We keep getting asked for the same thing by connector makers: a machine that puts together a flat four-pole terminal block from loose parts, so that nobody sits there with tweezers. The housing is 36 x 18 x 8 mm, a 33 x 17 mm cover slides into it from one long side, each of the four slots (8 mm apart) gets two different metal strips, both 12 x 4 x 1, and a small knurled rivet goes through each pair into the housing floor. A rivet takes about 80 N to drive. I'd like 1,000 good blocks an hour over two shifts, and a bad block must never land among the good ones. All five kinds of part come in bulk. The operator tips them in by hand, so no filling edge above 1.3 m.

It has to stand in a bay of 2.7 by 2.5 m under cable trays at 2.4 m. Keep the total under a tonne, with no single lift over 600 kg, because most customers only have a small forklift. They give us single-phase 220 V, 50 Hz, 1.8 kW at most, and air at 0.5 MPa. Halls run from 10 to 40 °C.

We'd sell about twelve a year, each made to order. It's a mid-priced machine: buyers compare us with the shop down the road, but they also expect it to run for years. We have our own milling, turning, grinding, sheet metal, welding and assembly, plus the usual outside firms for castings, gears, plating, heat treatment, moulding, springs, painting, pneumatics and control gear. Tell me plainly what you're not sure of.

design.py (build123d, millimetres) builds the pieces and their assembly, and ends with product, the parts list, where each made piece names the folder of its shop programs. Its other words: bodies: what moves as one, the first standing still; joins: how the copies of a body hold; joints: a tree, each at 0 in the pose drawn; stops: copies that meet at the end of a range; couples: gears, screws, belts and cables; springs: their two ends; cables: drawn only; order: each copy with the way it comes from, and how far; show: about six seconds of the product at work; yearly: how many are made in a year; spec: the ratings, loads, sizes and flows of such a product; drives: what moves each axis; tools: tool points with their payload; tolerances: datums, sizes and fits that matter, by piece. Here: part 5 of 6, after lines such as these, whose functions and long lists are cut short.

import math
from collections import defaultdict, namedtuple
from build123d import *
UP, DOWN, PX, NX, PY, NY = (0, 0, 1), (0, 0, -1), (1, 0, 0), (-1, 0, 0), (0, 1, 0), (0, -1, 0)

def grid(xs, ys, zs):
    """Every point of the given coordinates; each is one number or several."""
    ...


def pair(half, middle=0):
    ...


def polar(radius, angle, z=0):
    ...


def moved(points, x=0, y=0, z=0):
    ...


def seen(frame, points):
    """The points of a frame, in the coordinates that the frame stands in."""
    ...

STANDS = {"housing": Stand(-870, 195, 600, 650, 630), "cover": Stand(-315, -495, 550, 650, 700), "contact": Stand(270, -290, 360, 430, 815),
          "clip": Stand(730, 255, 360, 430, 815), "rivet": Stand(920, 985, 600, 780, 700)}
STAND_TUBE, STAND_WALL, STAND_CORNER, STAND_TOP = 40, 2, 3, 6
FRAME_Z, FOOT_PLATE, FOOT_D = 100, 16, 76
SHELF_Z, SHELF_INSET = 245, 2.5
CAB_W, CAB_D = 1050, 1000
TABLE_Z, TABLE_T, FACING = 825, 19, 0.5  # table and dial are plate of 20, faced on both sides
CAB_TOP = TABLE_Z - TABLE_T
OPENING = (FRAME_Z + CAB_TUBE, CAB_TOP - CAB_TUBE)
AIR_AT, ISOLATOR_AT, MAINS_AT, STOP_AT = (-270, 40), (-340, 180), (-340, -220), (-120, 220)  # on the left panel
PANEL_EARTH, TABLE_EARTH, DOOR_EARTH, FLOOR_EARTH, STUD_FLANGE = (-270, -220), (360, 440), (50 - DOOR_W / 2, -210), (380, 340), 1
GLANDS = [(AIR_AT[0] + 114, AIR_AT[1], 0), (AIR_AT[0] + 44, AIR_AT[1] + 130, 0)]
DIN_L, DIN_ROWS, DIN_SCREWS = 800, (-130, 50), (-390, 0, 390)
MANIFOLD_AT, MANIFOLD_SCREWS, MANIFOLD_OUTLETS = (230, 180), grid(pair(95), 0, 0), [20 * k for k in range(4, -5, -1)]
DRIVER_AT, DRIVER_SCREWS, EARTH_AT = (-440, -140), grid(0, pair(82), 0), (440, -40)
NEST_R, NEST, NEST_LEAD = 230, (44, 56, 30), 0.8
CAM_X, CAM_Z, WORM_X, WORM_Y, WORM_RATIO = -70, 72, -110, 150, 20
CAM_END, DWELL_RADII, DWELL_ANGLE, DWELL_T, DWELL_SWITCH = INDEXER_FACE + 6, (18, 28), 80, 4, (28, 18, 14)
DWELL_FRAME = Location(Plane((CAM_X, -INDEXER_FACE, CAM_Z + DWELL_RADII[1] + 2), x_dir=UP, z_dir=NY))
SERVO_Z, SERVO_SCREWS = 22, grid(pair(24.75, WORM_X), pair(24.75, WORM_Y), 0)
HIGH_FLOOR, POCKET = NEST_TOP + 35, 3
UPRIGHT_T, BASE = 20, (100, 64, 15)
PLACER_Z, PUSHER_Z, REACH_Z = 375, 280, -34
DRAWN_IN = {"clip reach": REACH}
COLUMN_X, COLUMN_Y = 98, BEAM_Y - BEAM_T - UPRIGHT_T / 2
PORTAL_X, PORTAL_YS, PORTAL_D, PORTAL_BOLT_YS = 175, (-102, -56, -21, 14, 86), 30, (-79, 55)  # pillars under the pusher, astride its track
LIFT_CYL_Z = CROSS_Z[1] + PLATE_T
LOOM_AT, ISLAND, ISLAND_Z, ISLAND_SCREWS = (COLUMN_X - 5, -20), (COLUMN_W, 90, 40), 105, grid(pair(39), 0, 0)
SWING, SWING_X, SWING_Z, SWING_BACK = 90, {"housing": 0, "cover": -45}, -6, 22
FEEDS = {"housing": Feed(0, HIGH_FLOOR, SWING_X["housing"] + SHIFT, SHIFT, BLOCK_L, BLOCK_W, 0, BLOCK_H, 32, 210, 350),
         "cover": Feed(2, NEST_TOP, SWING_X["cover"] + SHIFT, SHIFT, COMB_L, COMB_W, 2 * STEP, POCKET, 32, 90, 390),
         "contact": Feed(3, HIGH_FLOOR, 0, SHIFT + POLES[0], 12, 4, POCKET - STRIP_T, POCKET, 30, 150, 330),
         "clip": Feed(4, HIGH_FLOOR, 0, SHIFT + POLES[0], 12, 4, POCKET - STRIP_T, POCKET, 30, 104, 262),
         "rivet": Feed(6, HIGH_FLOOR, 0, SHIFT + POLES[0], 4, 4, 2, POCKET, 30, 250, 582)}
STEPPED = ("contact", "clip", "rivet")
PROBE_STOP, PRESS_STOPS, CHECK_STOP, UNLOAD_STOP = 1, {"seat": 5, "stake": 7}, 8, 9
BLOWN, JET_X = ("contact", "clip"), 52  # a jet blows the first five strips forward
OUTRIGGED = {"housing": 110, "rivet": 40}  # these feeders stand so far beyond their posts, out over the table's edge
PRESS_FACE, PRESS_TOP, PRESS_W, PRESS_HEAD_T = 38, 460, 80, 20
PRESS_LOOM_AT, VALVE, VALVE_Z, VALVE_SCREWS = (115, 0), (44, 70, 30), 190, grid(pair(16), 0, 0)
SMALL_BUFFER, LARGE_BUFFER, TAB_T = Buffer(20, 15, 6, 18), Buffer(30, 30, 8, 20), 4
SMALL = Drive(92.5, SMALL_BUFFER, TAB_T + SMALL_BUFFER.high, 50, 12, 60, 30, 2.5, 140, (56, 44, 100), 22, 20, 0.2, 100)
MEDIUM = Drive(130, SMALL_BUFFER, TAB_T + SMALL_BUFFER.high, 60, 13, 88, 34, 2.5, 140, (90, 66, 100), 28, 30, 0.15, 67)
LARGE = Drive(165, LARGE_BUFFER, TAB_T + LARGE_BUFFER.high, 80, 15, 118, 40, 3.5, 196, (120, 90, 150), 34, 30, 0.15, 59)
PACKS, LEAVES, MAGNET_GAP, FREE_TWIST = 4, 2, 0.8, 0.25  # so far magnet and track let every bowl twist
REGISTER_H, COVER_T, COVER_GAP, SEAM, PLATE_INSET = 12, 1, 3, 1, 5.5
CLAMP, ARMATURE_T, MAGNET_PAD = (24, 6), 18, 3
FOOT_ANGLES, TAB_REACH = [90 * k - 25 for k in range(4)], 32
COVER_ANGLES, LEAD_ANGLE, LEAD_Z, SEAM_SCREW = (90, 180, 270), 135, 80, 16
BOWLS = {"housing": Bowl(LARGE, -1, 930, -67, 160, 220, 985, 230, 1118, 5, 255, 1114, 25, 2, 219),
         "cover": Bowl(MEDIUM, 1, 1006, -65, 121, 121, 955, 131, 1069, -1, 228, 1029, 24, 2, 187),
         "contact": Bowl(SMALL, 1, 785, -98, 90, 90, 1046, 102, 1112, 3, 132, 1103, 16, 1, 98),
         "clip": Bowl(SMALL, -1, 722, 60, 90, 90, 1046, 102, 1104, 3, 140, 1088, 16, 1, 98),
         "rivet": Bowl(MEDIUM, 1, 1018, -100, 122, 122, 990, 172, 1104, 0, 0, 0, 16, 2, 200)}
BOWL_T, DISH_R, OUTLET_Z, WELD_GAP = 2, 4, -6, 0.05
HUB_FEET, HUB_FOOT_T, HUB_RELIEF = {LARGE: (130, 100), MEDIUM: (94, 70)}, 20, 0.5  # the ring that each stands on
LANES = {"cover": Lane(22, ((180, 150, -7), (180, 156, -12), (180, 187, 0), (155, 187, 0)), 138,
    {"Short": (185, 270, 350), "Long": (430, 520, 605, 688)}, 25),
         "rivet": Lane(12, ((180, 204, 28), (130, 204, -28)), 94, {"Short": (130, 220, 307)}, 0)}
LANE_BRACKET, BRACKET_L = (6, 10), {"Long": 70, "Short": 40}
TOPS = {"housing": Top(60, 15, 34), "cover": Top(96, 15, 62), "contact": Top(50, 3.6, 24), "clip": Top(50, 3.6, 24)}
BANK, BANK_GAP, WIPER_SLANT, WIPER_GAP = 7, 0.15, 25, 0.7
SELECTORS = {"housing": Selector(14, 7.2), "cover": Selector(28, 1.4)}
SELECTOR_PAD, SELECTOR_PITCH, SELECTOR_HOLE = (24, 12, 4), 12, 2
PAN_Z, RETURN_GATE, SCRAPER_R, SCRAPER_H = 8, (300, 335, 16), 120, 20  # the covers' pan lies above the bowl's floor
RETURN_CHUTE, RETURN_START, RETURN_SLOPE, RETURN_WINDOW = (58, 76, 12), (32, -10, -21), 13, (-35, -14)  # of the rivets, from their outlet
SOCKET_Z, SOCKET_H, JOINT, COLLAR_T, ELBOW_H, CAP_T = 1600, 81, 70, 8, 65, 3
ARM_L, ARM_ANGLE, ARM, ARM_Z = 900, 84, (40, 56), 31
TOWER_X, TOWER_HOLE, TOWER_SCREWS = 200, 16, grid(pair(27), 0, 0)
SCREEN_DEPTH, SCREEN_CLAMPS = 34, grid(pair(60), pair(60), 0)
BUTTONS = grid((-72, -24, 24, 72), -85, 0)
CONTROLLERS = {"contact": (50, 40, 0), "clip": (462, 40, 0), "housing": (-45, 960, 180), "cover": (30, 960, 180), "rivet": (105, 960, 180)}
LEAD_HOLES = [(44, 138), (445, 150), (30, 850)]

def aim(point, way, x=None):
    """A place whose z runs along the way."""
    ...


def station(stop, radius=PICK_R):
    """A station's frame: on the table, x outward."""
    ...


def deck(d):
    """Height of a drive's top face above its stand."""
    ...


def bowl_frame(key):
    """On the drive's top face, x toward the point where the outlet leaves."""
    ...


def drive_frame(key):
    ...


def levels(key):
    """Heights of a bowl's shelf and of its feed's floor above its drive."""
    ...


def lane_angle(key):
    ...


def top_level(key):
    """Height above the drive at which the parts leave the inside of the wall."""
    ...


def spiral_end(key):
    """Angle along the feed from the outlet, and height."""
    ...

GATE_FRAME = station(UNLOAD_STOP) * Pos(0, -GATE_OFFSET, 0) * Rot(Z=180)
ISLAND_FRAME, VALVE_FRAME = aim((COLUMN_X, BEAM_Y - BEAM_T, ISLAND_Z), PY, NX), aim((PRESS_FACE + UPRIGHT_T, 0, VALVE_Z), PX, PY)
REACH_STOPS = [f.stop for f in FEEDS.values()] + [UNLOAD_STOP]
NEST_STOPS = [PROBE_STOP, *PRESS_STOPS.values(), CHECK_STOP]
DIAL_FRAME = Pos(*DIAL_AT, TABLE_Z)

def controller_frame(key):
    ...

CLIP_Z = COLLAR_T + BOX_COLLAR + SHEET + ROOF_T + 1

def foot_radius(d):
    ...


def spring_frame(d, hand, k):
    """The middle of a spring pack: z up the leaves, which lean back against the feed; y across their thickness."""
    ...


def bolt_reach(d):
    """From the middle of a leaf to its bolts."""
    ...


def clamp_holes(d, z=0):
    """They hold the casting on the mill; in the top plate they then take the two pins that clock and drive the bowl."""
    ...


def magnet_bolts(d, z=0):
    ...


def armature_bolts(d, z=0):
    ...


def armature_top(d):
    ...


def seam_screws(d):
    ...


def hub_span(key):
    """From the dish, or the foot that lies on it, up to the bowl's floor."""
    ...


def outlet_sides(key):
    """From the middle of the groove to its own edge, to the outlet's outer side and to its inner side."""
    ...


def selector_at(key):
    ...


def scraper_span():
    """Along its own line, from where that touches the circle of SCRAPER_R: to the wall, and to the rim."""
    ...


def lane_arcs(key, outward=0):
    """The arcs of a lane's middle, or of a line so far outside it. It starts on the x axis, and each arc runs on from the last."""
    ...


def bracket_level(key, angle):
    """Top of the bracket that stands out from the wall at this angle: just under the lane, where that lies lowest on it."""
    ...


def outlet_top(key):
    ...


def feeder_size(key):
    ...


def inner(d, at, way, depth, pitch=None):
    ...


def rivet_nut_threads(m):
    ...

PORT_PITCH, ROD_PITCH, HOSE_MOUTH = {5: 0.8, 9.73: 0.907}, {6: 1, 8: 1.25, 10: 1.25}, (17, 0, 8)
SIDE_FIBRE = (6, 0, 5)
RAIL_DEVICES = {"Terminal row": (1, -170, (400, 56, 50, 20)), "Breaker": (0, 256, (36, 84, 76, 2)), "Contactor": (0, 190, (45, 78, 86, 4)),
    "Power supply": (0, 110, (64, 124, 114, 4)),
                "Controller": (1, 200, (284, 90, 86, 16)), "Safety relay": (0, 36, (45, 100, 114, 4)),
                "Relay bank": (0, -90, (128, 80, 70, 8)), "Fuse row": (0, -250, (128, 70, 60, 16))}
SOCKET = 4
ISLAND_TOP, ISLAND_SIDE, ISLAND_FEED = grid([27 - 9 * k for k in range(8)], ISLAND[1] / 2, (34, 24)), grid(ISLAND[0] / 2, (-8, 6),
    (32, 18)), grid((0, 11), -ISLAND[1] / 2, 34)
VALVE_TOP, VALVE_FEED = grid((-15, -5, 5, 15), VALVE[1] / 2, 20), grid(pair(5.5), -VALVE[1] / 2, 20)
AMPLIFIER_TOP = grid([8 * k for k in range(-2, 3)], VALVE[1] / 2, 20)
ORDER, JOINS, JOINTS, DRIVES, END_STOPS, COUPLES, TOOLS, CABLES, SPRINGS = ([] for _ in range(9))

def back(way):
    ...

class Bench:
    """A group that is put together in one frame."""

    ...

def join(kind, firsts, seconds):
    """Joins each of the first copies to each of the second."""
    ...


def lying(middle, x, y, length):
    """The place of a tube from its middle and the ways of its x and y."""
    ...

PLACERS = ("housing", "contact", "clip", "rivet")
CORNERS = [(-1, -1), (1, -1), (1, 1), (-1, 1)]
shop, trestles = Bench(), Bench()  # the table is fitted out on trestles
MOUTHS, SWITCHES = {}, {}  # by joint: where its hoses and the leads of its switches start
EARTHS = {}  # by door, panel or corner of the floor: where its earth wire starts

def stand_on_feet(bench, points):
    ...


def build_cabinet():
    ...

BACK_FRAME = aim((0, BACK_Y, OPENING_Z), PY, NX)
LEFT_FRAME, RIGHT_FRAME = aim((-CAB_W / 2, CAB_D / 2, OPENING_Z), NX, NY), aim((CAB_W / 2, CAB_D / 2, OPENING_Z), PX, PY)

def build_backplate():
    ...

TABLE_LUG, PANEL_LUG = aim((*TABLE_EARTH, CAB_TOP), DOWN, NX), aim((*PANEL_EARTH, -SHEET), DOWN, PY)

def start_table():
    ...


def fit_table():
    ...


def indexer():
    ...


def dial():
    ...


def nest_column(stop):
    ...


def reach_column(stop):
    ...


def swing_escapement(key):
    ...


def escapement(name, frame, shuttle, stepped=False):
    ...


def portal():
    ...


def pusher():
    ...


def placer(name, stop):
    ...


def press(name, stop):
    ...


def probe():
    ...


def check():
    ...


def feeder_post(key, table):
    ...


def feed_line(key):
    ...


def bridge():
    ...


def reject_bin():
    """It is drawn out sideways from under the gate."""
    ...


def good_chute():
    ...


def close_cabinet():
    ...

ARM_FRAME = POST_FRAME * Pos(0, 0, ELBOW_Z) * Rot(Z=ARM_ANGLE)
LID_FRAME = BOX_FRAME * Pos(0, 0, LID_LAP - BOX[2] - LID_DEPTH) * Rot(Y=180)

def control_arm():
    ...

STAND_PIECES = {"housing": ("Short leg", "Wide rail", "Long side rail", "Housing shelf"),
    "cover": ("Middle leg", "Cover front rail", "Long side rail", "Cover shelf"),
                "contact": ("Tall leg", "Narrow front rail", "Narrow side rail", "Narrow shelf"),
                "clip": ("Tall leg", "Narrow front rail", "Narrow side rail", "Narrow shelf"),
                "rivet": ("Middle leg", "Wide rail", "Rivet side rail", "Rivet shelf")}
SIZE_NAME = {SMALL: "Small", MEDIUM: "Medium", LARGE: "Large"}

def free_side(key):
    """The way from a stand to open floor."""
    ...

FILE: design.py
def stand(key):
    s, (leg, front, side, tray_piece) = STANDS[key], STAND_PIECES[key]
    b = Bench(Pos(s.x, s.y, 0))
    x, y = (s.w - STAND_TUBE) / 2, (s.d - STAND_TUBE) / 2
    top = b.put(f"{key.capitalize()} stand top", Pos(0, 0, s.h))
    legs = b.several(leg, [Pos(i * x, j * y, FRAME_Z + FOOT_PLATE) for i, j in CORNERS], DOWN, 30)
    for one, plate in zip(legs, b.several("Stand foot plate", [Pos(i * x, j * y, FRAME_Z) for i, j in CORNERS], DOWN, 30)):
        join("weld", one, [top, plate])
    for z in (s.h - STAND_TOP - STAND_TUBE / 2, FRAME_Z + STAND_TUBE / 2):
        if z < SHELF_Z:
            shelf_copy = b.put(tray_piece, Pos(0, 0, SHELF_Z), DOWN, 180)
        for k, out in enumerate((NY, PX, PY, NX)):
            rail = b.put(side if k % 2 else front, lying((out[0] * x, out[1] * y, z), out, UP, (s.d if k % 2 else s.w) - 2 * STAND_TUBE),
                out, 60)
            join("weld", rail, [legs[k], legs[(k + 1) % 4], shelf_copy if z < SHELF_Z else top])
    stand_on_feet(b, [(i * x, j * y) for i, j in CORNERS])
    shop.take(key + " stand", b, free_side(key), 900)


def bowl_drive(key):
    d, hand, body = BOWLS[key].drive, BOWLS[key].hand, key + " bowl"
    size = SIZE_NAME[d]
    name = size if d == MEDIUM else key.capitalize()
    b = Bench(drive_frame(key))
    b.put(f"{name} drive base")
    feet = [Rot(Z=a) * Pos(foot_radius(d), 0, 0) for a in FOOT_ANGLES]
    buffer = "Large" if d == LARGE else "Small"
    b.several(f"{buffer} rubber foot", [foot * Pos(0, 0, TAB_T) for foot in feet], DOWN, 30)
    floor = d.shoulder + REGISTER_H + MAGNET_PAD
    coil, keeper = b.step([b.copy(f"{size} magnet", Pos(0, 0, floor)), b.copy(f"{size} armature", Pos(0, 0, armature_top(d)), body)],
        UP, 80)
    b.screws(6, 20, magnet_bolts(d, floor + 8), DOWN)
    plate = b.at(body=body).put(f"{name} top plate", Pos(), UP, 100)
    join("press", b.at(body=body).several("Drive pin", [Pos(p) for p in clamp_holes(d, deck(d) - 11)], UP, 30), plate)
    b.at(body=body).drive_in("Long armature screw" if d == LARGE else "Armature screw", armature_bolts(d, deck(d) - 0.08), DOWN, 80)
    half = LEAVES * d.leaf_t / 2
    # The magnet's gap is set with a feeler in the play of the leaves' holes. Each leaf is bolted to both base and plate, but is listed
    # with the body that it lies against
    for k in range(PACKS):
        s = b.at(spring_frame(d, hand, k))
        for y in (half - (n + 1) * d.leaf_t for n in range(LEAVES)):
            low, high = (s.point((0, y + d.leaf_t / 2, end * bolt_reach(d))) for end in (-1, 1))
            SPRINGS.append({"copy": s.at(body=body if hand * (y + d.leaf_t / 2) < 0 else "frame").put(f"{size} leaf",
                aim((0, y, 0), PY, PX), PX, 80), "from": ["frame", low], "to": [body, high]})
        for end, on in ((-1, "frame"), (1, body)):
            out = (0, -hand * end, 0)
            s.at(body=on).put(f"{size} spring clamp", aim((0, out[1] * half, end * bolt_reach(d)), out, PX), PX, 80)
            s.at(body=on).screws(8, 25, [(0, out[1] * (half + CLAMP[1]), end * bolt_reach(d))], back(out))
    c = Bench(b.frame * Pos(0, 0, d.shoulder))
    c.put(f"{size} drive cover")
    c.several("Seam nut", [aim((math.sqrt((d.r - COVER_T) ** 2 - 4.62**2), 0, z), NX) for z in seam_screws(d)], NX, 30)
    c.several("Seam washer", [aim((d.r, 0, z), PX) for z in seam_screws(d)], PX, 20)
    c.drive_in("Seam screw", grid(d.r + 1.2, 0, seam_screws(d)), NX, 30)
    c.at(Rot(Z=LEAD_ANGLE)).put("Lead gland", aim((d.r, 0, LEAD_Z), PX), PX, 20)
    c.at(Rot(Z=LEAD_ANGLE)).put("Lead gland nut", aim((math.sqrt((d.r - COVER_T) ** 2 - 7.5**2), 0, LEAD_Z), NX, UP), NX, 20)
    b.take(key + " drive cover", c, UP, d.span + 40)
    for a in COVER_ANGLES:
        b.at(Rot(Z=a)).drive_in("Cover screw", [(d.r, 0, d.shoulder + REGISTER_H / 2)], NX, 30)
    on_stand = shop.at(b.frame)
    on_stand.several("Foot tab", feet, UP, 20)
    on_stand.screws(6, 10, [polar(foot_radius(d) + TAB_REACH, a, TAB_T) for a in FOOT_ANGLES], DOWN)
    shop.take(key + " drive", b, UP, 600)
    on_stand.several(f"{buffer} buffer nut", [foot * aim((0, 0, -STAND_TOP), DOWN) for foot in feet], DOWN, 60)
    on_stand.then([[900 * v for v in free_side(key)]])
    # The bowl has no bearing, and rises 0.18 at most as it twists on its leaves by the set amount
    b.joint(body, "hinge", "frame", body, (0, 0, deck(d) - d.span / 2), UP, pair(FREE_TWIST))
    pull = d.magnet[0] * d.magnet[1] / 3 * 0.15  # N, at 0.15 N a mm2 of pole
    torque = pull * math.tan(math.radians(d.lean)) * d.spring_r / 1000
    DRIVES.append({"joint": body, "by": [coil, keeper], "rated": round(torque, 1), "peak": round(2 * torque, 1),
        "speed": round(d.twist * 2 * math.pi * d.hertz)})


def selector_frame(key):
    """On the outside of the wall, x along the feed."""
    b, (angle, z) = BOWLS[key], selector_at(key)
    return aim(polar(b.wall, b.hand * angle, z), polar(1, b.hand * angle), polar(1, b.hand * (angle + 90)))


def fit_lane(b, key, wall):
    """Brackets, floor and rails of an outer lane; gives its floor."""
    name, w, high = key.capitalize(), BOWLS[key], LANE_BRACKET[1]
    s = b.at(Rot(Z=-lane_angle(key)))
    brackets = []
    for size, angles in LANES[key].brackets.items():
        places = [aim(polar(w.wall + WELD_GAP, a, bracket_level(key, a) - high / 2), polar(1, a), polar(1, a + 90)) for a in angles]
        brackets += s.several(size + " bracket", places, UP, 200)
    floor, *rails = (s.put(f"{name} {piece}", Pos(), UP, 120) for piece in ("lane", "inner rail", "outer rail"))
    join("weld", brackets, [wall, floor])
    join("weld", floor, rails)
    if key == "cover":
        first = lane_arcs(key)[0]
        join("weld", s.put("Top fence", Pos(first.centre, 0, first.z), UP, 120), rails[1])
    return floor


def bowl(key):
    w, name, (shelf_z, floor) = BOWLS[key], key.capitalize(), levels(key)
    shared, start = "Small" if w.drive == SMALL else name, Rot(Z=w.hand * spiral_end(key)[0])
    b = Bench(bowl_frame(key), key + " bowl")
    dish = seat = b.put(f"{name} dish")
    if w.drive in HUB_FEET:
        seat = b.put(f"{SIZE_NAME[w.drive]} hub foot", Pos(0, 0, BOWL_T), UP, 120)
        join("weld", seat, dish)
    join("weld", b.put(f"{shared} hub", Pos(0, 0, hub_span(key)[0]), UP, 120), seat)
    wall = holder = b.put(f"{name} wall", Pos(), UP, 100)
    cone = b.put(f"{shared} bowl floor", Pos(), UP, 200)
    join("weld", b.put(f"{name} ramp", start * Pos(0, 0, shelf_z + BOWL_T), UP, 200), cone)
    join("weld", wall, [dish, cone, b.put(f"{name} spiral", start, UP, 200)])
    rims = [b.put(f"{name} rim", Pos(), UP, 200)] if w.rim else []
    join("weld", rims, dish)
    mouth = b.at(Pos(w.exit, 0, floor) * Rot(Z=90 * w.hand))
    if key == "cover":
        pan = b.put("Return pan", Pos(0, 0, shelf_z + PAN_Z), UP, 200)
        turn = Rot(Z=RETURN_GATE[1] + math.degrees(math.atan2(scraper_span()[0], SCRAPER_R)))
        join("weld", pan, [wall, *rims, b.put("Scraper", start * turn * aim((SCRAPER_R, 0, shelf_z + PAN_Z), PX, NY), UP, 200)])
    if key == "rivet":
        slope = mouth.at(Pos(RETURN_START) * Rot(Z=90) * Rot(Y=RETURN_SLOPE))
        join("weld", slope.put("Return chute", Pos(RETURN_CHUTE[0] / 2, 0, 0) * Rot(X=180), NX, 80), wall)
    if key in TOPS:
        f, kind, flip = FEEDS[key], "Strip" if w.drive == SMALL else name, Rot(X=90 - 90 * w.hand)
        end = b.at(Rot(Z=-w.hand * lane_angle(key)) * Pos(0, 0, top_level(key)))
        face, middle = w.wall - BOWL_T, Rot(Z=-w.hand * TOPS[key].angle / 2)
        chord = polar(face, TOPS[key].angle / 2)[0]
        bank = middle * Pos(chord, 0, 0) * Rot(Y=BANK) * Pos(-chord, 0, 0) * middle.inverse()
        over = middle * Pos(face - chord - polar(face - chord, BANK)[0], 0, f.height - f.seat + WIPER_GAP + BOWL_T / 2) * middle.inverse()
        join("weld", wall, [end.put(f"{kind} top track", Pos(0, 0, -BOWL_T / 2) * bank * flip, UP, 120),
            end.put(f"{kind} wiper", over * bank * Rot(Z=-w.hand * TOPS[key].wiper) * flip, UP, 120)])
    if key in LANES:
        holder = fit_lane(b, key, wall)
    if key in SELECTORS:
        join("weld", b.put("Selector pad", selector_frame(key), UP, 200), wall)
    if key == "rivet":
        join("weld", b.put("Rivet band", Pos(), UP, 120), wall)
    way_out = mouth.put(f"{name} outlet", Pos(), PX if key == "housing" else UP, 200)
    join("weld", way_out, [holder, *rims])
    if key == "rivet":
        join("weld", way_out, [mouth.put("Rivet wiper", Pos(0, 0, outlet_top(key)), UP, 120),
            mouth.put("Rivet guard", aim((0, -outlet_sides(key)[1], OUTLET_Z), NY, PX), NY, 60)])
    shop.take(key + " bowl", b, UP, 300)
    s, top = shop.at(b.frame, b.body), hub_span(key)[1] + BOWL_T
    s.put("Bowl washer", Pos(0, 0, top), UP, 200)
    s.screws(12, 10 * math.ceil((top + 16) / 10), [(0, 0, top + 2.5)], DOWN)
    if key == "cover":
        places = [Rot(Z=-lane_angle(key)) * Pos(arc.centre, 0, arc.z) * Rot(Z=arc.start + a) * Pos(arc.r, 0, arc.rise * a / arc.angle)
            * Rot(X=math.degrees(arc.rise / math.radians(arc.angle) / arc.r)) for arc in lane_arcs(key) for a in range(20, arc.angle - 8, 22)]
        join("rests", s.several("Block cover", places, UP, 60), holder)
    if key in SELECTORS:
        pad = s.at(selector_frame(key))
        jet, eye = (aim((x, 0, SELECTOR_PAD[2]), UP, (0, w.hand, 0)) for x in pair(SELECTOR_PITCH / 2))
        pad.step([pad.copy("Push-in elbow", jet), pad.copy("Selector fibre", eye)], UP, 4.3)
        pad.then([[0, 0, 200]])
        MOUTHS[key + " selector"], SWITCHES[key + " selector"] = [pad.at(jet).via(HOSE_MOUTH, PX)], [pad.at(eye).via(SIDE_FIBRE, PX)]


start_table()
indexer()
for stop in NEST_STOPS:
    nest_column(stop)
for key in STEPPED:
    escapement(key + " shuttle", station(FEEDS[key].stop), "Rivet shuttle" if key == "rivet" else "Contact shuttle", True)
for stop in REACH_STOPS:
    reach_column(stop)
reject_bin()
for key in FEEDS:
    if key != "rivet":
        feeder_post(key, trestles)
for key in SWING_X:
    swing_escapement(key)
escapement("gate", GATE_FRAME, "Gate")
portal()
dial()
bridge()
build_cabinet()
build_backplate()
close_cabinet()
fit_table()
feeder_post("rivet", shop)  # it stands over one of the table's screws
for key in FEEDS:
    feed_line(key)
for key, stop in PRESS_STOPS.items():
    press(key, stop)
probe()
check()
pusher()
for key in PLACERS:
    placer(key, FEEDS[key].stop)
placer("unload", UNLOAD_STOP)
good_chute()
control_arm()
for key in STANDS:
    stand(key)
    bowl_drive(key)
    bowl(key)
ORDER.extend(shop.steps)


# ---- Hoses and cables

HOSE, LEAD, FIBRE, WIRE, FEEDER_LEAD, TRUNK = 4, 3, 2.2, 5, 6, 8
RUN_Z, RUN_BEND, CHANNEL_Y, WIRE_BEND = 745, 45, -32, 22
ARCHES = {"housing": (578, 4, 100, -50), "contact": (622, 56, 138, -106), "clip": (612, 4, 135, -112), "rivet": (574, 4, 140, -20),
    "unload": (610, 4, 130, 55)}  # top, y of the inner leg, and x and y of the outer leg
backplate, left_side, pendant = shop.at(BACK_FRAME), shop.at(LEFT_FRAME), shop.at(LID_FRAME, "box")


def cable(d, *points, finish="black rubber"):
    CABLES.append({"d": d, "finish": finish, "through": list(points)})


def reverse(points):
    return [[body, p, list(back(way))] for body, p, way in points[::-1]]


def plug(b, socket, way):
    """The end of a cable in a socket that stands out along the way."""
    return b.via(tuple(Vector(socket) + Vector(way) * SOCKET), back(way))


def local(b, via):
    return seen(b.frame.inverse(), [via[1]])[0]


def pipe_shuttle(name, stop):
    s, island = shop.at(station(stop)), shop.at(station(stop) * ISLAND_FRAME)
    if not MOUTHS[name]:
        cable(WIRE, *SWITCHES[name], s.via((42, -8, 156), (0, -0.8, -1)), s.via((24, -36, 110), (-0.1, -1, -1)),
            plug(island, ISLAND_SIDE[1], PX))
        return
    for start, socket in zip(SWITCHES[name] + MOUTHS[name], ISLAND_SIDE):
        end = plug(island, socket, PX)
        (x0, _, z0), (_, y, z) = local(s, start), local(s, end)
        turn = s.via((10, y - 8, z + 6), (1, 0.3, -0.3)) if name == "gate" else s.via((x0 / 2 + 4, y + 18, (z0 + z) / 2), (0.1, -0.4, -1))
        cable(HOSE if start in MOUTHS[name] else LEAD, start, turn, end)


def pipe_reach(name, stop):
    s, island = shop.at(station(stop)), shop.at(station(stop) * ISLAND_FRAME)
    for mouth, switch, k, way in zip(MOUTHS[name], SWITCHES[name], (0, 14), (1, -1)):
        x, y, z = local(s, mouth)
        for start, d, socket, by in ((mouth, HOSE, k, 26), (switch, LEAD, k + 1, 32)):
            rise = [s.via((x + way * 12, y - 2, z + 12), (way, 0.8, 0.1))] * (start is switch)
            cable(d, start, *rise, s.via((x + way * by, y + 34, z + 4), (0.2 * way, 1, -0.2)), s.via((x + way * by, -22, z - 28), DOWN),
                s.via((x + way * by, -25, z - 80), (0, -0.15, -1)), plug(island, ISLAND_TOP[socket], PY))


def pipe_head(name, stop):
    """The hoses and leads of the lift and its tool arch over the head in one bundle, and come down before or behind the reach cylinder."""
    s, island, (top, side, out, sway) = shop.at(station(stop)), shop.at(station(stop) * ISLAND_FRAME), ARCHES[name]
    starts = [(v, d) for joint in (name + " lift", name + " tool") for vias, d in ((MOUTHS[joint], HOSE), (SWITCHES[joint], LEAD))
        for v in vias]
    inner = 52 - DRAWN_IN.get(name + " reach", 0)
    for k, ((start, d), socket) in enumerate(zip(starts, ISLAND_TOP[4:])):
        u, v, _ = polar(6.5 * (k < 7), 360 / 7 * k)
        _, y, z = local(s, start)
        head = []
        if start[0] == name + " lift":
            head = [s.via((inner - 2 - u, 22 + v, z + 45), UP, start[0])]
        elif z < PLACER_Z + LIFT_CYL_Z + 30:
            head = [s.via((inner - 2 - u, (y + 3 * side) / 4, z + 35), UP, start[0])]
        arch = [s.via((inner - u, side + v, max(top - 36 - side / 2, z + 28)), (0.1, -0.1, 1), name + " reach")] * (z < top - 45 - side / 2)
        arch.append(s.via(((out + inner) / 2, (side + sway) / 2 + v, top + u), (out - inner, sway - side, 0), name + " reach"))
        if sway < COLUMN_Y:
            down = [s.via((out + u, sway + v, 400), DOWN), s.via((out - 10 + u, -72 + v, 265), (-0.2, 0.35, -1))]
        else:
            down = [s.via((COLUMN_X + 8 + u, -14 + v, 400), (-0.1, -0.1 - sway / 400, -1)),
                s.via((COLUMN_X + 4 + u, -16 + v, 280), (0, -0.1, -1))]
        cable(d, start, *head, *arch, s.via((out + u, sway + v, top - 85), DOWN), *down, plug(island, socket, PY))


def pipe_press(name, stop):
    s, valve = shop.at(station(stop, NEST_R)), shop.at(station(stop, NEST_R) * VALVE_FRAME)
    (lower, upper), side = MOUTHS[name], 1 if name == "probe" else -1
    sockets = VALVE_TOP[::side]
    x, _, z = local(s, upper)
    cable(HOSE, upper, s.via((x + 36, 0, z + 42), PX), s.via((x + 72, 0, z - 10), DOWN), plug(valve, sockets[0], PY))
    for k, (start, d) in enumerate(((lower, HOSE), *((v, LEAD) for v in SWITCHES[name]))):
        x, y, z = local(s, start)
        cable(d, start, s.via((x + 24, y + 22 * side, z), PX), s.via((92 + 5 * k, 20 * side, z - 45), DOWN),
            plug(valve, sockets[k + 1], PY))


def beside_track(key, x, k):
    """Lead k runs in from that x beside a track, and then across to the station's valves. The cover's go under it through the portal."""
    f, s = FEEDS[key], shop.at(station(FEEDS[key].stop))
    y, z = f.y - f.body / 2 - 8, f.floor - 5 * k
    if key == "cover":
        return [s.via((x, y, z), (-1, 0, -0.1)), s.via((PORTAL_X + 4, y + 11, z - 18), NX), s.via((PORTAL_X - 32, 4, z - 16), (-0.6, -1, 0))]
    return [s.via((x, y, z), NX)] + [s.via((190, y - 12, z), (-1, -0.1, 0))] * (x > 230)


def track_fibres(key):
    f, (home, full) = FEEDS[key], SWITCHES[key + " track"]
    s, island = shop.at(station(f.stop)), shop.at(station(f.stop) * ISLAND_FRAME)
    x, y, z = local(s, home)
    cable(FIBRE, home, s.via((x + 34, y - 16, z + 10), (1, -1, 0), home[0]), s.via((92, -6, z - 14), (0.2, -0.4, -1)),
        plug(island, ISLAND_TOP[2], PY))
    x, y, z = local(s, full)
    cable(FIBRE, full, s.via((x - 30, y - 17, z), (-1, -0.6, -0.1), full[0]), *beside_track(key, x - 64, 0), plug(island, ISLAND_TOP[12], PY))


def pipe_jet(key):
    s, island = shop.at(station(FEEDS[key].stop)), shop.at(station(FEEDS[key].stop) * ISLAND_FRAME)
    cable(HOSE, *MOUTHS[key + " jet"], s.via((JET_X + 14, -16, HIGH_FLOOR - 6), (0.5, -0.6, -1)), plug(island, ISLAND_TOP[3], PY))


def pipe_selector(key):
    """Round the outside of the wall to the outlet, and beside the track to the station's valves."""
    w, f, (angle, z), (_, floor) = BOWLS[key], FEEDS[key], selector_at(key), levels(key)
    b, island = shop.at(bowl_frame(key), key + " bowl"), shop.at(station(f.stop) * ISLAND_FRAME)
    for start, d, socket, k in ((*MOUTHS[key + " selector"], HOSE, 3, 1), (*SWITCHES[key + " selector"], FIBRE, 13, 2)):
        if key in LANES:
            way = [(w.wall + 32, angle + 9, z + 28 - 5 * k, 40, -0.2), (w.rim - 14, angle + 42, floor + 24 - 5 * k, 38, -0.2)]
        else:
            way = [(w.wall + 12, 4, floor + 46 - 6 * k, 0, 0), (w.rim + 10, 30, floor + 36 - 6 * k, 30, -0.1)]
        round_bowl = [b.via(polar(r, w.hand * a, high), polar(1, w.hand * (a + 90 - out), rise)) for r, a, high, out, rise in way]
        cable(d, start, *round_bowl, *beside_track(key, f.end - 20, k), plug(island, ISLAND_TOP[socket], PY))


def check_fibres():
    s, bank = shop.at(station(CHECK_STOP, NEST_R)), shop.at(station(CHECK_STOP, NEST_R) * VALVE_FRAME)
    for start, socket in zip(SWITCHES["check"], AMPLIFIER_TOP):
        x, _, z = local(s, start)
        round_heads = [s.via((10, -24, z), PX)] * (x < 0)
        cable(FIBRE, start, *round_heads, s.via((PRESS_FACE + UPRIGHT_T - 4, 0.8 * socket[0], z + 3), PX), plug(bank, socket, PY))


def wire_dwell_switch():
    stop = FEEDS["cover"].stop
    switch, s, island = shop.at(DIAL_FRAME * DWELL_FRAME), shop.at(station(stop)), shop.at(station(stop) * ISLAND_FRAME)
    cable(LEAD, switch.via((DWELL_SWITCH[0] - 4, 0, DWELL_SWITCH[2]), UP), s.via((-100, -78, 130), (1, -0.3, 0)),
        s.via((-30, -84, 150), (1, 0.1, 0.6)), s.via((58, -64, 200), (1, 0.2, 0)), plug(island, ISLAND_TOP[5], PY))


def run_below(a, b, z=RUN_Z):
    """Across under the table from the place a, and up through the hole at b."""
    a, b = Vector(a[0], a[1], z), Vector(b[0], b[1], z)
    way = (b - a).normalized()
    level = [shop.via(tuple(p), tuple(way)) for p in (a + way * RUN_BEND, b - way * RUN_BEND)] * ((b - a).length > 2 * RUN_BEND + 15)
    return [*level, shop.via((b.X, b.Y, RUN_Z + RUN_BEND), UP), shop.via((b.X, b.Y, TABLE_Z + 3), UP)]


def rise(start, hole):
    """From the backplate up to a hole in the table."""
    x, y, _ = start[1]
    return [start, shop.via((x, y, RUN_Z - RUN_BEND), UP), *run_below((x, y), hole)]


def terminal(piece, k, side, copy=0):
    """A wire leaves terminal k on a device's upper (1) or lower (-1) side."""
    row, x, (wide, high, _, count) = RAIL_DEVICES[piece]
    return backplate.via((x + copy * (wide + 1) + (k + 0.5) * wide / count - wide / 2, DIN_ROWS[row] + side * high / 2, 24), (0, side, 0))


def field(k):
    return terminal("Terminal row", k, 1)


def link(a, b, lane):
    """Two terminals are joined along the channel between the rails."""
    (xa, ya, _), (xb, yb, _), y = local(backplate, a), local(backplate, b), CHANNEL_Y + 5 * (lane % 3 - 1)
    way, z = math.copysign(1, xb - xa), 18 + 6 * (lane % 4)
    ends = [[v, backplate.via((x, y + math.copysign(WIRE_BEND, y0 - y), 24), (0, y - y0, 0)),
        backplate.via((x + s * WIRE_BEND, y, z), (s, 0, 0))] for v, x, y0, s in ((a, xa, ya, way), (b, xb, yb, -way))]
    cable(WIRE, *ends[0], *reverse(ends[1]), finish="blue plastic")


def into_field(k):
    """Comes from the rear of the cabinet down into the terminal row."""
    x, y, z = field(k)[1]
    return [shop.via((x, y + 50, z + 80), NY), shop.via((x, y, z + 30), DOWN), *reverse([field(k)])]


def feed_station(stop, k=None):
    """The multi-core cable of one station, and its air from outlet k of the manifold."""
    frame, on, at, sockets = (station(stop), ISLAND_FRAME, LOOM_AT, ISLAND_FEED) if stop in REACH_STOPS else (station(stop, NEST_R),
        VALVE_FRAME, PRESS_LOOM_AT, VALVE_FEED)
    s, block_bench = shop.at(frame), shop.at(frame * on)
    lines = [(field(FIELD[stop]), sockets[1], -1, "black rubber")]
    if k is not None:
        outlet = backplate.via((MANIFOLD_AT[0] + MANIFOLD_OUTLETS[k], MANIFOLD_AT[1] + 13 + 2 * SOCKET, 20), PY)
        lines.append((outlet, sockets[0], 1, "#2a6fc0 plastic"))
    for start, socket, side, finish in lines:
        slot = (at[0] + 5 * side, at[1] - 5, 0) if stop in REACH_STOPS else (at[0], at[1] - 5 * side, 0)
        cable(TRUNK, *rise(start, s.point(slot)), plug(block_bench, socket, NY), finish=finish)


def controller_lead(key, k):
    """From the back of a feeder controller down through the table: 0 its supply, 1 and -1 its two outputs."""
    c, (x, y, _) = shop.at(controller_frame(key)), CONTROLLERS[key]
    hx, hy = min(LEAD_HOLES, key=lambda hole: math.dist(hole, (x, y)))
    start, slot = c.via((14 * k, 40, 36), PY), Vector(hx + 7 * max(-1, min(1, round((x - hx) / 60))), hy + 7 * k, TABLE_Z + 36)
    way = (slot - Vector(start[1]) - Vector(start[2]) * 20).normalized()
    return [start, shop.via(tuple(slot - way * 26), tuple(way)), shop.via((slot.X, slot.Y, TABLE_Z + 8), DOWN),
        shop.via((slot.X, slot.Y, RUN_Z + RUN_BEND), DOWN)]


def out_of_drive(key):
    b, d = shop.at(drive_frame(key) * Rot(Z=LEAD_ANGLE)), BOWLS[key].drive
    return [b.via((r, 0, d.shoulder + LEAD_Z), PX) for r in (d.magnet[1] / 2, d.r + 20)]

def wire_feeder(key):
    f, s = FEEDS[key], shop.at(station(FEEDS[key].stop))
    supply, linear = controller_lead(key, 0), controller_lead(key, 1)
    cable(FEEDER_LEAD, *rise(field(FIELD[key]), supply[-1][1])[:-2], *reverse(supply))
    x, y = LOOM_AT[0] - 5, LOOM_AT[1] + 7
    inlet = f.feeder + feeder_size(key).case / 2 - 74
    across = [s.via(((x + inlet) / 2, y + 10, 80), (1, 0, 0.6))] * (key in OUTRIGGED)
    cable(WIRE, *linear, *run_below(linear[-1][1], s.point((x, y, 0)), RUN_Z + 8), *across, s.via((inlet, y, f.floor - 78), UP),
        s.via((inlet, f.y - 28, f.floor - 52), PY))
    hanging = [shop.via(p, way) for p, way in BOWL_LEADS[key]]
    if key in ("contact", "clip"):
        cable(FEEDER_LEAD, *out_of_drive(key), *hanging, shop.at(controller_frame(key)).via((32, 0, 26), NX))
    else:
        bowl_lead, hole = controller_lead(key, -1), s.point((x + 10, y, 0))
        cable(FEEDER_LEAD, *out_of_drive(key), *hanging, *reverse([*bowl_lead, *run_below(bowl_lead[-1][1], hole, RUN_Z + 8)]))


def up_the_post(start, across):
    """Through the post and its hollow pin into the arm, beside the other two cables."""
    a = shop.at(ARM_FRAME, "arm")
    x, y, _ = a.point((0, across, 0))
    return [*rise(start, (x, y)), a.via((0, across, -SOCKET_H - 200), UP, "frame"), a.via((0, across, 8), UP),
        a.via((29, across, ARM_Z + 6), PX)]


def down_into_box(across):
    a = shop.at(ARM_FRAME * Pos(ARM_L, across, 0), "arm")
    return [a.via((-29, 0, ARM_Z + 6), PX), a.via((0, 0, 8), DOWN), a.via((0, 0, -CLIP_Z - 10), DOWN)]


def wire_pendant():
    a, backs = shop.at(ARM_FRAME, "arm"), moved(BUTTONS, z=-40)
    cable(WIRE, *up_the_post(field(FIELD["tower"]), 0), a.via((TOWER_X - 70, 0, ARM_Z - 6), PX), a.via((TOWER_X - 26, 0, ARM_Z - 6), PX),
        a.via((TOWER_X, 0, ARM_Z + 20), UP), a.via((TOWER_X, 0, ARM_Z + ARM[1] / 2 + 130), UP))
    cable(FEEDER_LEAD, *up_the_post(terminal("Controller", 0, 1), 7), *down_into_box(7), pendant.via((20, 50, -90), NY),
        pendant.via((20, 5, -SCREEN_DEPTH), UP), finish="green plastic")
    cable(FEEDER_LEAD, *up_the_post(field(FIELD["buttons"]), -7), *down_into_box(-7), pendant.via((50, -35, -95), NY),
        pendant.via(moved(backs, y=4)[-1], UP))
    for (x0, y0, z0), (x1, y1, z1) in zip(moved(backs, -4), [(-60, 5, -SCREEN_DEPTH), *moved(backs, 4)]):
        cable(LEAD, pendant.via((x0, y0, z0), DOWN), pendant.via(((x0 + x1) / 2, (y0 + y1) / 2, -62), (x1 - x0, y1 - y0, 0)),
            pendant.via((x1, y1, z1), UP), finish="blue plastic")


def wire_cabinet():
    driver = [backplate.via((DRIVER_AT[0] + x, DRIVER_AT[1] + 75, 24), PY) for x in pair(10)]
    row, plc = (lambda k, piece=piece: terminal(piece, k, -1) for piece in ("Terminal row", "Controller"))
    links = [(terminal("Breaker", 0, 1), terminal("Contactor", 1, 1)), (terminal("Breaker", 0, 1, 1), terminal("Contactor", 3, 1)),
        (terminal("Breaker", 0, 1, 2), terminal("Power supply", 3, 1)),
             (terminal("Contactor", 0, 1), driver[0]), (terminal("Contactor", 2, 1), row(19)),
             (terminal("Power supply", 0, 1), terminal("Fuse row", 15, 1)), (terminal("Fuse row", 8, 1), row(17)),
             (row(15), plc(0)), (row(13), plc(2)), (row(11), plc(4)),
             (terminal("Safety relay", 0, 1), row(9)), (terminal("Safety relay", 3, 1), terminal("Contactor", 0, 1)),
             (plc(6), terminal("Relay bank", 6, 1)), (terminal("Relay bank", 0, 1), row(5)), (plc(8), driver[1])]
    for lane, (a, b) in enumerate(links):
        link(a, b, lane)
    (ix, iy), (mx, my) = ISOLATOR_AT, MAINS_AT
    cable(TRUNK, left_side.via((mx, my + 4, -40), DOWN), left_side.via((mx, my + 50, -85), PY), left_side.via((ix, iy - 50, -85), PY),
        left_side.via((ix, iy - 5, -40), UP))
    for k in range(3):
        end = terminal("Breaker", 0, -1, k)
        x, y, z = end[1]
        cable(FEEDER_LEAD, left_side.via((ix + 6 * k - 6, iy + 4, -40), DOWN),
            left_side.via((ix + 6 * k + 50, iy - 40, -115), (1, -1, -0.2)), shop.via((x, y + 45, z - 45), NY), *reverse([end]))
    x, y = EARTH_AT
    lug, earth = backplate.via((x, y - 17, 2.5), PY), "#9ab830 plastic"
    cable(LEAD, left_side.via((mx, my - 5, -40), DOWN), left_side.via((mx + 40, my - 5, -80), PX),
        backplate.via((x, y - 130, 60), (0, 1, -1)), lug, finish=earth)
    cable(LEAD, row(18), backplate.via((60, CHANNEL_Y, 44), PX), backplate.via((x - 70, CHANNEL_Y, 44), PX),
        backplate.via((x - 36, y - 22, 16), (0, -1, -0.4)), backplate.via((x - 18, y - 40, 6), PX), lug, finish=earth)
    servo = shop.at(DIAL_FRAME * Pos(WORM_X, WORM_Y, SERVO_Z))
    for k, z in enumerate((-88, -114)):
        cable(TRUNK, backplate.via((DRIVER_AT[0], DRIVER_AT[1] + 45 * k, 152), UP),
            backplate.via((DRIVER_AT[0] + 50, 40, 250 - 12 * k), (0.4, 1, 0)), servo.via((150, -125, z - 40), (-1, 0, 0.3)),
            servo.via((50, -100, z - 8), (-1, 0.4, 0.2)), servo.via((0, -42, z), PY), finish="orange plastic")
    cable(WIRE, left_side.via((*STOP_AT, -40), DOWN), left_side.via((STOP_AT[0] + 60, STOP_AT[1] - 20, -160), (0.5, -0.1, -1)),
        *into_field(FIELD["stop"]))
    cable(LEAD, left_side.via((mx + 6, my, -40), DOWN), left_side.via((mx + 17, my, -51), PX), left_side.via((mx + 30, my, -22), UP),
        *reverse([EARTHS["left panel"]]), finish=earth)
    for (i, j), name in zip(CORNERS, ("left front door", "right front door", "left rear door", "right rear door")):
        slack = shop.via((i * (FLOOR_EARTH[0] - 30), CAB_D / 2 + j * (FLOOR_EARTH[1] + 90), OPENING[0] + 30), (0, -j, -0.6))
        cable(LEAD, EARTHS[name], slack, *reverse([EARTHS[i, j]]), finish=earth)
    cable(LEAD, EARTHS["right panel"], shop.via((CAB_W / 2 - 80, CAB_D / 2 + FLOOR_EARTH[1] + 50, OPENING[0] + 20), (-1, 0.6, -0.4)),
        *reverse([EARTHS[1, 1]]), finish=earth)
    cable(LEAD, EARTHS[-1, 1], shop.via((-FLOOR_EARTH[0] - 30, CAB_D / 2 + FLOOR_EARTH[1] + 30, OPENING[0] + 20), (-0.3, -1, 0.4)),
        backplate.via((x - 8, y - 140, 70), (0, 1, -1)), lug, finish=earth)
    x, y, _ = field(0)[1]
    cable(LEAD, field(0), shop.via((x, y, CAB_TOP - 60), UP), shop.at(TABLE_LUG).via((0, -17, 2.5), PY), finish=earth)
    (ax, ay), ((hx, hy, _), (vx, vy, _)) = AIR_AT, GLANDS
    inlet = (MANIFOLD_AT[0] + 102 + 2 * SOCKET, MANIFOLD_AT[1], 20)
    cable(TRUNK, left_side.via((vx, ay, 56), UP), left_side.via(((vx + hx) / 2, ay, 91), PX), left_side.via((hx, hy, 56), DOWN),
        left_side.via((hx, hy, -30), DOWN), left_side.via((hx + 100, hy + 50, -110), (1, 0.6, 0)),
          backplate.via((inlet[0] + 60, inlet[1], 80), DOWN), backplate.via(inlet, NX), finish="#2a6fc0 plastic")
    cable(FEEDER_LEAD, left_side.via((vx, ay + 70, 30), PY), left_side.via((vx, vy - 40, 52), UP), left_side.via((vx, vy - 20, 72), PY),
        left_side.via((vx, vy, 52), DOWN), left_side.via((vx, vy, -30), DOWN),
          left_side.via((vx + 120, vy, -330), (0.6, 0, -1)), *into_field(FIELD["dump"]))


# Terminals of the row, from right to left
FIELD = {name: k for k, name in enumerate((6, "clip", 5, 4, 7, 3, "rivet", "contact", "cover", "housing", CHECK_STOP, 2, "dump",
    UNLOAD_STOP, 1, 0, "buttons", "tower", "stop"), 1)}
BOWL_LEADS = {"housing": [((-775, 510, 750), (0.8, 0.4, -0.5)), ((-660, 545, 700), PX), ((-570, 545, 790), (0.3, 0, 1)),
    ((-510, 542, 852), PX), ((-408, 538, 856), PX)],
              "cover": [((-298, -190, 780), (0.1, 0.6, -0.8)), ((-280, -125, 630), (0.3, 0.3, -1)), ((-150, -50, 500), (1, 0.4, 0)),
              ((-45, -18, 590), UP), ((-42, -16, 815), UP), ((-50, 32, 862), (-0.1, 1, 0)), ((-68, 104, 858), (-0.4, 1, 0))],
              "contact": [((385, -135, 885), (0.6, 0, -0.8)), ((455, -130, 828), (0.8, 0, -0.6)), ((485, -120, 700), DOWN),
              ((480, -105, 480), DOWN), ((468, -65, 430), PY), ((455, -28, 490), UP), ((445, -26, 780), UP), ((390, -24, 836), NX),
              ((160, -14, 836), NX)],
              "clip": [((560, 150, 895), (-0.4, -0.7, -0.6)), ((540, 20, 830), (0, -0.8, -0.6)), ((535, -25, 720), DOWN),
              ((522, -32, 560), DOWN), ((555, -32, 380), DOWN), ((515, -38, 300), NX), ((478, -40, 380), UP), ((505, -22, 600), UP),
              ((515, -24, 805), UP), ((522, 12, 850), PY)],
              "rivet": [((1115, 1055, 785), (0.2, -0.7, -0.6)), ((1080, 860, 706), (-0.7, -0.7, 0)), ((800, 790, 706), (-1, 0.1, 0)),
              ((620, 850, 712), (-1, 0.2, 0.1)), ((560, 872, 790), UP), ((505, 858, 852), (-0.9, -0.4, 0)),
              ((419, 810, 856), (-0.8, -0.6, 0))]}
for key, feed in FEEDS.items():
    pipe_shuttle(key + " shuttle", feed.stop)
    track_fibres(key)
    wire_feeder(key)
pipe_shuttle("gate", UNLOAD_STOP)
pipe_reach("pusher", FEEDS["cover"].stop)
for key, stop in (*((key, FEEDS[key].stop) for key in PLACERS), ("unload", UNLOAD_STOP)):
    pipe_reach(key + " reach", stop)
    pipe_head(key, stop)
for name, stop in (("probe", PROBE_STOP), *((key + " press", stop) for key, stop in PRESS_STOPS.items())):
    pipe_press(name, stop)
for k, stop in enumerate((UNLOAD_STOP, 0, 1, 2, 7, 3, 6, 4, 5)):
    feed_station(stop, k)
feed_station(CHECK_STOP)
for key in BLOWN:
    pipe_jet(key)
for key in SELECTORS:
    pipe_selector(key)
check_fibres()
wire_dwell_switch()
wire_pendant()
wire_cabinet()


# ---- Pieces

S235, S355 = "mild steel S235", "structural steel S355"
DC01, DX51D, SS304, CRMO, O1 = "steel DC01", "galvanised steel DX51D", "stainless steel 304", "alloy steel 42CrMo4", "tool steel O1"
AL6061, IRON, SPRING, BRONZE, BRASS = "aluminium 6061-T6", "cast iron", "spring steel", "phosphor bronze", "brass C360"
GREY, WHITE, CREAM, BLACK, BLUE, GREEN = "#b9bdb7 paint", "#d2d2d0 paint", "#cfd0b6 paint", "#1e2022 paint", "#1f4f8c paint", "#0f4a3a paint"
DARK, HARD_GREY = "#3a3c3e anodised aluminium", "#96989a hard anodised aluminium"


def made(folder, material, finish, **more):
    return {"folder": folder, "material": material, "finish": finish, **more}


def bought(name, material, finish, grams, threads=(), **more):
    return {"bought": name, "material": material, "finish": finish, "grams": grams, **({"threads": list(threads)} if threads else {}),
        **more}


PIECES = {
    "Short leg": made("short_leg", S235, GREY),
    "Middle leg": made("middle_leg", S235, GREY),
    "Tall leg": made("tall_leg", S235, GREY),
    "Wide rail": made("wide_rail", S235, GREY),
    "Long side rail": made("long_side_rail", S235, GREY),
    "Cover front rail": made("cover_front_rail", S235, GREY),
    "Narrow front rail": made("narrow_front_rail", S235, GREY),
    "Narrow side rail": made("narrow_side_rail", S235, GREY),
    "Rivet side rail": made("rivet_side_rail", S235, GREY),
    "Housing stand top": made("housing_stand_top", S235, GREY),
    "Cover stand top": made("cover_stand_top", S235, GREY),
    "Contact stand top": made("contact_stand_top", S235, GREY),
    "Clip stand top": made("clip_stand_top", S235, GREY),
    "Rivet stand top": made("rivet_stand_top", S235, GREY),
    "Housing shelf": made("housing_shelf", DC01, GREY),
    "Cover shelf": made("cover_shelf", DC01, GREY),
    "Rivet shelf": made("rivet_shelf", DC01, GREY),
    "Narrow shelf": made("narrow_shelf", DC01, GREY),
    "Stand foot plate": made("stand_foot_plate", S235, GREY),
    "Cabinet leg": made("cabinet_leg", S235, GREY),
    "Cabinet foot plate": made("cabinet_foot_plate", S235, GREY),
    "Door rail": made("door_rail", S235, GREY),
    "Panel rail": made("panel_rail", S235, GREY),
    "Backplate post": made("backplate_post", S235, GREY),
    "Door post": made("door_post", S235, GREY),
    "Table pad": made("table_pad", S235, GREY),
    "Cabinet floor": made("cabinet_floor", DC01, GREY),
    "Door": made("door", DC01, GREY),
    "Right door": made("right_door", DC01, GREY),
    "Left panel": made("left_panel", DC01, GREY),
    "Right panel": made("right_panel", DC01, GREY),
    "Backplate": made("backplate", DX51D, "zinc steel"),
    "Table": made("table", S235, "nickel"),
    "Post flange": made("post_flange", S235, WHITE),
    "Post": made("post", S235, WHITE),
    "Post socket": made("post_socket", S355, WHITE),
    "Elbow": made("elbow", S355, WHITE),
    "Elbow cap": made("elbow_cap", S235, WHITE),
    "Arm": made("arm", S235, WHITE),
    "Post pin": made("post_pin", S355, "steel"),
    "Box pin": made("box_pin", S355, "steel"),
    "Post bush": made("post_bush", BRONZE, "bronze"),
    "Box bush": made("box_bush", BRONZE, "bronze"),
    "Box collar": made("box_collar", S235, WHITE),
    "Control box": made("control_box", DC01, CREAM),
    "Roof plate": made("roof_plate", S235, CREAM),
    "Box lid": made("box_lid", DC01, CREAM),
    "Foot tab": made("foot_tab", S235, "#c8b070 zinc steel"),
    "Housing drive base": made("housing_drive_base", IRON, BLACK),
    "Contact drive base": made("contact_drive_base", IRON, BLACK),
    "Clip drive base": made("clip_drive_base", IRON, BLACK),
    "Medium drive base": made("medium_drive_base", IRON, BLACK),
    "Housing top plate": made("housing_top_plate", IRON, BLACK),
    "Contact top plate": made("contact_top_plate", IRON, BLACK),
    "Clip top plate": made("clip_top_plate", IRON, BLACK),
    "Medium top plate": made("medium_top_plate", IRON, BLACK),
    "Small leaf": made("small_leaf", SPRING, "blackened steel"),
    "Medium leaf": made("medium_leaf", SPRING, "blackened steel"),
    "Large leaf": made("large_leaf", SPRING, "blackened steel"),
    "Small spring clamp": made("small_spring_clamp", S235, "zinc steel"),
    "Medium spring clamp": made("medium_spring_clamp", S235, "zinc steel"),
    "Large spring clamp": made("large_spring_clamp", S235, "zinc steel"),
    "Small drive cover": made("small_drive_cover", DC01, CREAM),
    "Medium drive cover": made("medium_drive_cover", DC01, CREAM),
    "Large drive cover": made("large_drive_cover", DC01, CREAM),
    # The free edges of bowls, stands and chute are broken 0.2 to 0.5 by hand when their welds are dressed
    "Housing dish": made("housing_dish", SS304, BLUE, inside=GREEN),
    "Cover dish": made("cover_dish", SS304, BLUE, inside=GREEN),
    "Rivet dish": made("rivet_dish", SS304, BLUE, inside=GREEN),
    "Contact dish": made("contact_dish", SS304, BLUE, inside=GREEN),
    "Clip dish": made("clip_dish", SS304, BLUE, inside=GREEN),
    "Housing bowl floor": made("housing_bowl_floor", SS304, GREEN),
    "Cover bowl floor": made("cover_bowl_floor", SS304, GREEN),
    "Rivet bowl floor": made("rivet_bowl_floor", SS304, GREEN),
    "Small bowl floor": made("small_bowl_floor", SS304, GREEN),
    "Housing hub": made("housing_hub", SS304, "stainless steel"),
    "Large hub foot": made("large_hub_foot", SS304, "stainless steel"),
    "Medium hub foot": made("medium_hub_foot", SS304, "stainless steel"),
    "Cover hub": made("cover_hub", SS304, "stainless steel"),
    "Rivet hub": made("rivet_hub", SS304, "stainless steel"),
    "Small hub": made("small_hub", SS304, "stainless steel"),
    "Housing wall": made("housing_wall", SS304, GREEN),
    "Cover wall": made("cover_wall", SS304, GREEN),
    "Contact wall": made("contact_wall", SS304, GREEN),
    "Clip wall": made("clip_wall", SS304, GREEN),
    "Rivet wall": made("rivet_wall", SS304, BLUE, inside=GREEN),
    "Rivet band": made("rivet_band", SS304, BLUE, inside=GREEN),
    "Rivet guard": made("rivet_guard", SS304, BLUE),
    "Housing rim": made("housing_rim", SS304, BLUE, inside=GREEN),
    "Cover rim": made("cover_rim", SS304, BLUE, inside=GREEN),
    "Contact rim": made("contact_rim", SS304, BLUE, inside=GREEN),
    "Clip rim": made("clip_rim", SS304, BLUE, inside=GREEN),
    "Housing spiral": made("housing_spiral", SS304, GREEN),
    "Cover spiral": made("cover_spiral", SS304, GREEN),
    "Contact spiral": made("contact_spiral", SS304, GREEN),
    "Clip spiral": made("clip_spiral", SS304, GREEN),
    "Rivet spiral": made("rivet_spiral", SS304, GREEN),
    "Housing ramp": made("housing_ramp", SS304, GREEN),
    "Cover ramp": made("cover_ramp", SS304, GREEN),
    "Contact ramp": made("contact_ramp", SS304, GREEN),
    "Clip ramp": made("clip_ramp", SS304, GREEN),
    "Rivet ramp": made("rivet_ramp", SS304, GREEN),
    "Housing top track": made("housing_top_track", SS304, "stainless steel"),
    "Cover top track": made("cover_top_track", SS304, "stainless steel"),
    "Strip top track": made("strip_top_track", SS304, "stainless steel"),
    "Cover lane": made("cover_lane", SS304, "stainless steel"),
    "Cover inner rail": made("cover_inner_rail", SS304, "stainless steel"),
    "Cover outer rail": made("cover_outer_rail", SS304, "stainless steel"),
    "Top fence": made("top_fence", SS304, "stainless steel"),
    "Rivet lane": made("rivet_lane", SS304, "stainless steel"),
    "Rivet inner rail": made("rivet_inner_rail", SS304, "stainless steel"),
    "Rivet outer rail": made("rivet_outer_rail", SS304, "stainless steel"),
    "Long bracket": made("long_bracket", SS304, "stainless steel"),
    "Short bracket": made("short_bracket", SS304, "stainless steel"),
    "Return pan": made("return_pan", SS304, GREEN),
    "Scraper": made("scraper", SS304, GREEN),
    "Return chute": made("return_chute", SS304, BLUE),
    "Selector pad": made("selector_pad", SS304, "stainless steel"),
    "Housing wiper": made("housing_wiper", SS304, "stainless steel"),
    "Cover wiper": made("cover_wiper", SS304, "stainless steel"),
    "Strip wiper": made("strip_wiper", SS304, "stainless steel"),
    "Rivet wiper": made("rivet_wiper", SS304, "stainless steel"),
    "Housing outlet": made("housing_outlet", SS304, "stainless steel"),
    "Cover outlet": made("cover_outlet", SS304, "stainless steel"),
    "Contact outlet": made("contact_outlet", SS304, "stainless steel"),
    "Clip outlet": made("clip_outlet", SS304, "stainless steel"),
    "Rivet outlet": made("rivet_outlet", SS304, "stainless steel"),
    "Housing track": made("housing_track", AL6061, HARD_GREY),
    "Cover track": made("cover_track", AL6061, HARD_GREY),
    "Contact track": made("contact_track", AL6061, HARD_GREY),
    "Clip track": made("clip_track", AL6061, HARD_GREY),
    "Rivet track": made("rivet_track", AL6061, HARD_GREY),
    "Housing track cover": made("housing_track_cover", AL6061, HARD_GREY),
    "Cover track cover": made("cover_track_cover", AL6061, HARD_GREY),
    "Contact track cover": made("contact_track_cover", AL6061, HARD_GREY),
    "Clip track cover": made("clip_track_cover", AL6061, HARD_GREY),
    "Rivet track cover": made("rivet_track_cover", AL6061, HARD_GREY),
    "Dial": made("dial", AL6061, DARK),
    "Nest": made("nest", CRMO, "blackened steel"),
    "Reducer adapter": made("reducer_adapter", AL6061, "aluminium"),
    "Dwell cam": made("dwell_cam", S235, "zinc steel"),
    "Upright base": made("upright_base", AL6061, "aluminium"),
    "Placer column": made("placer_column", AL6061, DARK),
    "Pusher column": made("pusher_column", AL6061, "aluminium"),
    "High riser": made("high_riser", AL6061, DARK),
    "Low riser": made("low_riser", AL6061, DARK),
    "High shuttle post": made("high_shuttle_post", AL6061, DARK),
    "High swing post": made("high_swing_post", AL6061, DARK),
    "Low swing post": made("low_swing_post", AL6061, DARK),
    "Outrigger post": made("outrigger_post", AL6061, DARK),
    "Outrigger": made("outrigger", AL6061, DARK),
    "Long outrigger": made("long_outrigger", AL6061, DARK),
    "Portal foot": made("portal_foot", AL6061, "aluminium"),
    "Portal pillar": made("portal_pillar", S235, "chrome"),
    "Cross head": made("cross_head", AL6061, "aluminium"),
    "Housing shuttle": made("housing_shuttle", CRMO, "steel"),
    "Contact shuttle": made("contact_shuttle", CRMO, "steel"),
    "Rivet shuttle": made("rivet_shuttle", CRMO, "steel"),
    "Cover shuttle": made("cover_shuttle", CRMO, "steel"),
    "Gate": made("gate", AL6061, "aluminium"),
    "Shuttle lug": made("shuttle_lug", AL6061, "aluminium"),
    "Shuttle stop": made("shuttle_stop", AL6061, "aluminium"),
    "Shuttle bracket": made("shuttle_bracket", AL6061, "aluminium"),
    "Bridge": made("bridge", CRMO, "steel"),
    "Bridge pillar": made("bridge_pillar", AL6061, DARK),
    "Beam": made("beam", AL6061, DARK),
    "Pusher beam": made("pusher_beam", AL6061, "aluminium"),
    "Reach bracket": made("reach_bracket", AL6061, "aluminium"),
    "Drive lug": made("drive_lug", AL6061, "aluminium"),
    "Stop block": made("stop_block", AL6061, DARK),
    "Cross slide": made("cross_slide", AL6061, DARK),
    "Pusher slide": made("pusher_slide", AL6061, "aluminium"),
    "Pusher finger": made("pusher_finger", CRMO, "blackened steel"),
    "Lift mount": made("lift_mount", AL6061, DARK),
    "Lift slide": made("lift_slide", AL6061, "aluminium"),
    "Vacuum head": made("vacuum_head", AL6061, "aluminium"),
    "Rivet head": made("rivet_head", AL6061, "aluminium"),
    "Nozzle": made("nozzle", BRASS, "brass"),
    "Rivet nozzle": made("rivet_nozzle", BRASS, "brass"),
    "Jaw": made("jaw", CRMO, "blackened steel"),
    "Press column": made("press_column", AL6061, DARK),
    "Probe column": made("probe_column", AL6061, DARK),
    "Check column": made("check_column", AL6061, DARK),
    "Press head": made("press_head", AL6061, "aluminium"),
    "Probe head": made("probe_head", AL6061, "aluminium"),
    "Check plate": made("check_plate", SS304, "stainless steel"),
    "Ram": made("ram", AL6061, "aluminium"),
    "Seat punch": made("seat_punch", O1, "blackened steel"),
    "Stake punch": made("stake_punch", O1, "blackened steel"),
    "Anvil": made("anvil", CRMO, "blackened steel"),
    "Pick post": made("pick_post", CRMO, "blackened steel"),
    "Probe tip": made("probe_tip", BRASS, "brass"),
    "Good chute": made("good_chute", SS304, "stainless steel"),
    "Reject bin": made("reject_bin", SS304, "stainless steel"),
    "Chute leg": made("chute_leg", SS304, "stainless steel"),
    "Chute foot": made("chute_foot", SS304, "stainless steel"),
    "Foot nut": {"bought": "ISO4035 M16"},
    "Stop nut": {"bought": "ISO4035 M4"},
    "Seam nut": {"bought": "ISO4035 M5"},
    "Seam screw": {"bought": "ISO7380 M5x6"},
    "Rod nut": {"bought": "ISO4035 M6"},
    "Lift rod nut": {"bought": "ISO4035 M8"},
    "Bowl washer": {"bought": "ISO7089 M12"},
    "Table screw": {"bought": "ISO10642 M10x30"},
    "Armature screw": {"bought": "ISO10642 M6x40"},
    "Long armature screw": {"bought": "ISO10642 M6x50"},
    "Cover screw": {"bought": "ISO7380 M5x10"},
    "Lid screw": {"bought": "TAPPING 4.2x9.5"},
    "Base dowel": {"bought": "ISO2338 8x28"},
    "Upright dowel": {"bought": "ISO2338 5x20"},
    "Nest dowel": {"bought": "ISO2338 5x20"},
    "Turret dowel": bought("diamond locating pin 6 m6 x 24, hardened", "steel", "steel", 5),
    "Indexer dowel": bought("diamond locating pin 8 m6 x 28, head 7.9, hardened", "steel", "steel", 9),
    "Drive pin": {"bought": "ISO2338 8x16"},
    "Press rod nut": {"bought": "ISO4035 M10x1.25"},
    "Damper nut": {"bought": "ISO4035 M8x1"},
    "Small buffer nut": {"bought": "ISO7040 M6"},
    "Large buffer nut": {"bought": "ISO7040 M8"},
    "Earth nut": {"bought": "ISO10511 M4"},
    "Rivet nut M4": bought("blind rivet nut M4, reduced head, sheet 0.5-3, steel", "zinc steel", "zinc steel", 1.1, rivet_nut_threads(4)),
    "Rivet nut M5": bought("blind rivet nut M5, flat head, sheet 0.5-3, steel", "zinc steel", "zinc steel", 1.96, rivet_nut_threads(5)),
    "Rivet nut M6": bought("blind rivet nut M6, reduced head, sheet 0.5-3, steel", "zinc steel", "zinc steel", 3.36, rivet_nut_threads(6)),
    "Anvil shim": bought("peelable shim 9 x 30 x 0.5, layers of 0.05", "stainless steel", "stainless steel", 2.5),
    "Feeder shim": bought("peelable shim 20 x 160 x 1, layers of 0.05", "stainless steel", "stainless steel", 25),
    "Long feeder shim": bought("peelable shim 40 x 276 x 1, layers of 0.05", "stainless steel", "stainless steel", 86),
    "Bridge shim": bought("peelable shim 20 x 50 x 0.5, layers of 0.05", "stainless steel", "stainless steel", 4),
    "Seam washer": bought("large washer 5.3 x 22", "steel", "#cfd0b6 paint", 3),
    "Door washer": bought("nylon washer 10.5 x 20 x 2", "PA6", "white plastic", 0.5),
    "Thrust washer": bought("shim ring DIN 988 40 x 50 x 1", "steel", "steel", 5),
    "Switch nut": bought("fixing nut M22 x 1.5", "PA6", "black plastic", 1.6, [inner(22, (0, 0, 0), UP, 5, 1.5)]),
    "Gland nut": bought("lock nut M20 x 1.5", "PA6", "black plastic", 1.4, [inner(20, (0, 0, 0), UP, 5, 1.5)]),
    "Lock nut": bought("fixing nut M22 x 1.5, steel", "steel", "zinc steel", 11, [inner(22, (0, 0, 0), UP, 5, 1.5)]),
    "Lead gland nut": bought("lock nut M12 x 1.5", "brass", "nickel", 2, [inner(12, (0, 0, 0), UP, 2.8, 1.5)]),
    "Circlip": bought("external circlip DIN 471 40 x 1.75", "spring steel", "blackened steel", 6, flexible=True),
